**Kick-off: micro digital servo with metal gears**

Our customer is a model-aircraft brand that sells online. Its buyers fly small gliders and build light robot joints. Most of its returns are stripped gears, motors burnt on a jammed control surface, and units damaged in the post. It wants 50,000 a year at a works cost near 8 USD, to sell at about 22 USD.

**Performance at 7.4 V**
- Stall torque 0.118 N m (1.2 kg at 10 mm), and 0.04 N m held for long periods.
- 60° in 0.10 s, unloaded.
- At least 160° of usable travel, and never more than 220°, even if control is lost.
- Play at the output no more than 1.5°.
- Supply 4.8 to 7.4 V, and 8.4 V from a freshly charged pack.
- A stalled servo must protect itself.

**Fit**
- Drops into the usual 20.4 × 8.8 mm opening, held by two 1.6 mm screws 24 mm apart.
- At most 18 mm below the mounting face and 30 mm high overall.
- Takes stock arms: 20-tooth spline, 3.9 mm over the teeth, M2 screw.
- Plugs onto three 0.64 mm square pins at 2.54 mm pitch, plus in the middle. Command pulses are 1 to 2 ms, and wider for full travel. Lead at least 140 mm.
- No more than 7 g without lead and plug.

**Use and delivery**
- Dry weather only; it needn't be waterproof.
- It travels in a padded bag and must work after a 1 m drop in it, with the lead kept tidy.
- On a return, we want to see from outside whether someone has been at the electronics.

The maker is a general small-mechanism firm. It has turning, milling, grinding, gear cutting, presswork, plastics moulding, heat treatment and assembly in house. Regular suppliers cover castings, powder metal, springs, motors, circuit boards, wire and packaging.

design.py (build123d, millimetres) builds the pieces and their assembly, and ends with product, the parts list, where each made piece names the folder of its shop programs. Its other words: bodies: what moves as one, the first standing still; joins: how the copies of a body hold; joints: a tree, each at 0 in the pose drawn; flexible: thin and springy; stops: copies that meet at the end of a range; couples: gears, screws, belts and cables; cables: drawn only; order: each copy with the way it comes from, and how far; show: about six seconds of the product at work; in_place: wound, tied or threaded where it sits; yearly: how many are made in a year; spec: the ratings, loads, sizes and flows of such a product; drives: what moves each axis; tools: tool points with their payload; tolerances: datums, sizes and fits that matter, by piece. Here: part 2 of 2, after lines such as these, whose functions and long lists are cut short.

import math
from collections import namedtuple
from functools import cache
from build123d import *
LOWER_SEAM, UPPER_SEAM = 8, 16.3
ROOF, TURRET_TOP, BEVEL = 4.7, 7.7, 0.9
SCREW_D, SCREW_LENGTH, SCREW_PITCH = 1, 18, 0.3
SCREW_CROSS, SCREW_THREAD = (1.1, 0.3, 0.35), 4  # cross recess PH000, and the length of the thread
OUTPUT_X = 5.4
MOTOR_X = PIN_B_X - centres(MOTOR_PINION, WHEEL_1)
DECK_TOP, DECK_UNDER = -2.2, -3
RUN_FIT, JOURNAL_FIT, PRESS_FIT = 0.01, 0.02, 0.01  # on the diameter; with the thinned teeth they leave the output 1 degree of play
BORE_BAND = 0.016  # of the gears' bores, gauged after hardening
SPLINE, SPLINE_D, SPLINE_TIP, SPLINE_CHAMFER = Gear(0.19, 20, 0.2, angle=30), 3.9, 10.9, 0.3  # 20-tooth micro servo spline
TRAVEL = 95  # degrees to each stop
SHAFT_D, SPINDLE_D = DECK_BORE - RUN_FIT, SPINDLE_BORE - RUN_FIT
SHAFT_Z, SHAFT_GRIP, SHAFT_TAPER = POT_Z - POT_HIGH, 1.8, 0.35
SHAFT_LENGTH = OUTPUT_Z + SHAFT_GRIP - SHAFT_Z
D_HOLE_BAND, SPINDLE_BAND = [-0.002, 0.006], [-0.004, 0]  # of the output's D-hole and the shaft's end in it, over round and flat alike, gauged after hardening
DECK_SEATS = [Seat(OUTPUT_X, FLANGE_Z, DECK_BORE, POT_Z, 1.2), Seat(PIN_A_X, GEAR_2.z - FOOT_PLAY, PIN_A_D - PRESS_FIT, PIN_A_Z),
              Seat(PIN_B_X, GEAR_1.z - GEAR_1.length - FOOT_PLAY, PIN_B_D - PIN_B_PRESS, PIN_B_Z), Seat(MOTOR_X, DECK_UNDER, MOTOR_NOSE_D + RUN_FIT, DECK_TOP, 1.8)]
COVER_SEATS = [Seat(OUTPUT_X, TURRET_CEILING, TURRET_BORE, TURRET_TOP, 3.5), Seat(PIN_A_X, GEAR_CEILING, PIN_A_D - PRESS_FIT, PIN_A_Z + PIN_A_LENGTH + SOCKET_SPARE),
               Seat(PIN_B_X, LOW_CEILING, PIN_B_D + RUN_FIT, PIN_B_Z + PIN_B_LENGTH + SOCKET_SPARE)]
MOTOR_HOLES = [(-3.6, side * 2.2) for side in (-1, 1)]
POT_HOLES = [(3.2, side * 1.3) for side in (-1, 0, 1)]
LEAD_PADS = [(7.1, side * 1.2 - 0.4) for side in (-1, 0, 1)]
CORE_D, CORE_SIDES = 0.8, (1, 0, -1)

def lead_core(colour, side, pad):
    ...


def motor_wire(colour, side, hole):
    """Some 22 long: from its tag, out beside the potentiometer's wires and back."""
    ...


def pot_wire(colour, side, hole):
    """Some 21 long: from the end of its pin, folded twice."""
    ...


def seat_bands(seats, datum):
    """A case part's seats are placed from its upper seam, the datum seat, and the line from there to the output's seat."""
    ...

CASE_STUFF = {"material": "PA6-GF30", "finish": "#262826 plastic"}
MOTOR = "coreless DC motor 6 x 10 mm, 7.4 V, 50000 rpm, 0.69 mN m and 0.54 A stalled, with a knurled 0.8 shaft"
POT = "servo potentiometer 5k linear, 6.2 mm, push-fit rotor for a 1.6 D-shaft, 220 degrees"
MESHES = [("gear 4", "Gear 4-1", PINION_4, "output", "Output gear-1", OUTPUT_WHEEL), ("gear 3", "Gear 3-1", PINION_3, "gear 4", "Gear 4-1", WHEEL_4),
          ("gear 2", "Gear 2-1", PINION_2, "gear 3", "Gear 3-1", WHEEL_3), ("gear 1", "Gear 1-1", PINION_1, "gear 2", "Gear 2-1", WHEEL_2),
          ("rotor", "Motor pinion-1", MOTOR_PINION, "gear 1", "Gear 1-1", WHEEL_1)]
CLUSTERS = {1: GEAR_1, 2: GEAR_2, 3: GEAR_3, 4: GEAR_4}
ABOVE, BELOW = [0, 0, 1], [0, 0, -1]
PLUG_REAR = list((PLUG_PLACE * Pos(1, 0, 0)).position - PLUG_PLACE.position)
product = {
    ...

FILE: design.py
    "pieces": {
        "Lower case": {"folder": "lower_case", **CASE_STUFF},
        "Middle case": {"folder": "middle_case", **CASE_STUFF},
        "Top cover": {"folder": "top_cover", **CASE_STUFF},
        "Case screw": {"bought": "thread-forming pan head screw 1 x 18, cross recess, nickel-plated", "material": "steel", "finish": "nickel", "grams": 0.11,
                       "threads": [{"male": True, "d": SCREW_D, "pitch": -SCREW_PITCH, "from": [0, 0, SCREW_THREAD - SCREW_LENGTH], "to": [0, 0, -SCREW_LENGTH]}]},
        "Label": {"folder": "label", "material": "PET void film", "finish": "#c9cdc9 plastic"},
        "Motor can": {"bought": MOTOR, "material": "steel", "finish": "nickel", "grams": 1.0},
        "Motor rotor": {"bought": MOTOR, "material": "copper", "finish": "copper", "grams": 0.25},
        "Motor pinion": {"folder": "motor_pinion", "material": "alloy steel 42CrMo4", "finish": "steel"},
        "Gear pin A": {"bought": "needle roller DIN 5402 1 x 9.8, hardened and ground", "material": "bearing steel 100Cr6", "finish": "steel"},
        "Gear pin B": {"bought": "precision pin 0.6 x 7.5, hardened and ground, diameter +0/-0.002, length +0/-0.1", "material": "bearing steel 100Cr6", "finish": "steel"},
        **{f"Gear {n}": {"folder": f"gear_{n}", "material": "alloy steel 42CrMo4", "finish": "steel"} for n in CLUSTERS},
        "Output gear": {"folder": "output_gear", "material": "stainless steel 420", "finish": "stainless steel"},
        "Sensor shaft": {"folder": "sensor_shaft", "material": "stainless steel 420", "finish": "steel"},
        "Potentiometer": {"bought": POT, "material": "PBT", "finish": "#1f5f3a plastic", "grams": 0.25},
        "Potentiometer rotor": {"bought": POT, "material": "acetal (POM)", "finish": "white plastic", "grams": 0.05},
        "Control board": {"folder": "control_board", "material": "FR4", "finish": "green plastic"},
        "Foam pad": {"folder": "foam_pad", "material": "foam", "finish": "black foam"},
        "Lead bead": {"bought": "epoxy potting resin, two-part, 0.01 ml", "material": "resin", "finish": "black plastic", "grams": 0.01},
        "Plug housing": {"bought": "JR servo plug housing, 3-way, 2.54 mm pitch", "material": "PA6", "finish": "#262826 plastic", "grams": 0.18},
        "Socket contact": {"bought": "JR crimp socket contact, 3 A, gold-flashed", "material": "phosphor bronze", "finish": "#d9cfa6 metal", "grams": 0.05},
        "Twist tie": {"bought": "foil twist tie 4 x 60, gold", "material": "PET", "finish": "gold", "grams": 0.06, "flexible": True},
    },
    "bodies": {
        "case": ["Middle case-1"],
        "output": ["Output gear-1", "Sensor shaft-1", "Potentiometer rotor-1"],
        **{f"gear {n}": [f"Gear {n}-1"] for n in CLUSTERS},
        "rotor": ["Motor rotor-1", "Motor pinion-1"],
    },
    "joins": [
        ["Motor pinion-1", "Motor rotor-1", "press"],
        ["Sensor shaft-1", "Output gear-1", "press"], ["Sensor shaft-1", "Potentiometer rotor-1", "press"],
        ["Gear pin A-1", "Middle case-1", "press"], ["Gear pin A-1", "Top cover-1", "press"], ["Gear pin B-1", "Middle case-1", "press"],
        ["Motor can-1", "Middle case-1", "glue"], ["Potentiometer-1", "Middle case-1", "glue"],
        ["Lead bead-1", "Control board-1", "glue"], ["Lead bead-1", "Lower case-1", "glue"],
        ["Foam pad-1", "Motor can-1", "glue"], ["Label-1", "Middle case-1", "glue"], ["Label-1", "Lower case-1", "glue"],  # self-adhesive
        *[[f"Socket contact-{n}", "Plug housing-1", "snap"] for n in (1, 2, 3)],
    ],
    "joints": [
        # The output's range is that between its stops; the controller stays 5 degrees short of each
        {"name": "output", "type": "hinge", "on": "case", "moves": "output", "at": [OUTPUT_X, 0, UPPER_SEAM + TURRET_TOP], "axis": ABOVE, "range": [-TRAVEL, TRAVEL]},
        *[{"name": f"gear {n}", "type": "hinge", "on": "case", "moves": f"gear {n}", "at": [gear.x, 0, UPPER_SEAM + gear.z], "axis": ABOVE} for n, gear in CLUSTERS.items()],
        {"name": "rotor", "type": "hinge", "on": "case", "moves": "rotor", "at": [MOTOR_X, 0, UPPER_SEAM + DECK_UNDER], "axis": ABOVE},
    ],
    "stops": [{"joint": "output", "at": end, "between": ["Output gear-1", "Top cover-1"]} for end in (-TRAVEL, TRAVEL)],
    "couples": [{"follows": fast, "drive": slow, "ratio": -large.teeth / small.teeth, "between": [a, b]} for fast, a, small, slow, b, large in MESHES],
    # At 7.4 V: 0.62 mN m behind the bridge x 411 gives 1.2 kg cm stalled at an efficiency of 0.46, of which a third may last; unloaded, 60 degrees take 0.1 s
    "drives": [{"joint": "output", "by": ["Motor can-1", "Motor rotor-1"], "rated": 0.04, "peak": 0.118, "speed": 600, "brake": False}],
    "tools": [{"on": "Output gear-1", "at": [OUTPUT_X, 0, UPPER_SEAM + SPLINE_TIP], "payload_kg": 0.4}],
    # Rails: VBAT, 4.8 to 7.4 V (8.4 at most) and 0.6 A, from the receiver by the red and black cores to J1; +3V3, 10 mA, from regulator U3.
    # Motor: H-bridge U2 (1.8 A) on VBAT, by two wires from J2, with shunt R4 in its return. Potentiometer: +3V3, ground and the converter of controller U1, by three wires from J3.
    # Command pulses: white core, J1, R1, U1. There is no brake and no stop button: the drive stops when the supply is taken away.
    # Overload: U1 reads the motor's current at R4, and after 1 s of stall throttles it to 0.18 A rms, at which the winding stays 55 K over the air.
    # Centre: at the final test a gauge holds the spline at mid travel, and a command on the white core has U1 store that reading in its flash.
    # U1 is programmed at the test pads before the board is wired; its code is no part of these drawings
    "cables": [
        *[lead_core(colour, side, pad) for colour, side, pad in zip(("black", "red", "white"), CORE_SIDES, LEAD_PADS)],
        *[motor_wire(colour, side, hole) for colour, side, hole in zip(("blue", "red"), (-1, 1), MOTOR_HOLES)],
        *[pot_wire(colour, side, hole) for colour, side, hole in zip(("red", "yellow", "black"), (-1, 0, 1), POT_HOLES)],
    ],
    "order": [
        {"put": ["Middle case-1"]},
        {"put": ["Gear pin A-1", "Gear pin B-1"], "from": ABOVE, "travel": 6},
        {"group": "motor", "steps": [{"put": ["Motor can-1", "Motor rotor-1"]}, {"put": ["Motor pinion-1"], "from": ABOVE, "travel": 4}, {"put": ["Foam pad-1"], "from": BELOW, "travel": 4}]},
        {"put": ["@motor"], "from": BELOW, "travel": 20},
        {"put": ["Sensor shaft-1"], "from": ABOVE, "travel": 10},
        *[{"put": [f"Gear {n}-1"], "from": ABOVE, "travel": 12} for n in (2, 1, 3, 4)],  # teeth, bores and journals are greased; the grease isn't drawn
        {"put": ["Output gear-1"], "from": ABOVE, "travel": 8},  # pressed down to the flat's end, with an anvil under the shaft's free tip
        {"put": ["Top cover-1"], "from": ABOVE, "travel": 14},
        {"put": ["Potentiometer-1", "Potentiometer rotor-1"], "from": BELOW, "travel": 16},  # both at mid travel; pushed on by its rotor, it is centred by the shaft and then bonded
        # Lead and inner wires are soldered while the board lies beside the case; the lead then goes through the notch, before its contacts are crimped
        {"group": "base", "steps": [{"put": ["Lower case-1"]}, {"put": ["Control board-1"], "from": ABOVE, "travel": 10}, {"put": ["Lead bead-1"], "in_place": "poured"}]},  # poured through the notch
        {"put": ["@base"], "from": BELOW, "travel": 10},
        {"put": ["Case screw-1", "Case screw-2"], "from": BELOW, "travel": 20},
        {"put": ["Label-1"], "from": [0, -1, 0], "travel": 4},
        {"group": "plug", "steps": [{"put": ["Plug housing-1"]}, {"put": [f"Socket contact-{n}" for n in (1, 2, 3)], "from": PLUG_REAR, "travel": 15}]},
        {"put": ["@plug"], "from": ABOVE, "travel": 10},
        {"put": ["Twist tie-1"], "in_place": "tied"},
    ],
    "show": [{"move": {"output": 60}, "seconds": 1}, {"move": {"output": -60}, "seconds": 1.5}, {"move": {"output": 90}, "seconds": 1.2},
             {"move": {"output": -90}, "seconds": 1.5}, {"move": {"output": 0}, "seconds": 0.8}],
    "tolerances": {"Middle case": seat_bands(DECK_SEATS, DECK_SEATS[2]), "Top cover": seat_bands(COVER_SEATS, COVER_SEATS[1]),
                   "Output gear": {"features": [{"at": [0, 0, SHAFT_GRIP / 2], "d": SPINDLE_D - PRESS_FIT, "size": D_HOLE_BAND}]},
                   "Sensor shaft": {"features": [{"at": [0, 0, SHAFT_LENGTH - SHAFT_GRIP], "d": SPINDLE_D, "size": SPINDLE_BAND}]},
                   **{f"Gear {n}": {"features": [{"at": [0, 0, gear.length / 2], "d": gear.bore, "size": [0, BORE_BAND]}]} for n, gear in CLUSTERS.items()}},
    "spec": {"grams": 5.6, "volts": 7.4, "watts": 3.7, "mates": [["Output gear-1", "M2"]], "loads": [{"joint": "output", "newton_metres": 0.118}]},
}
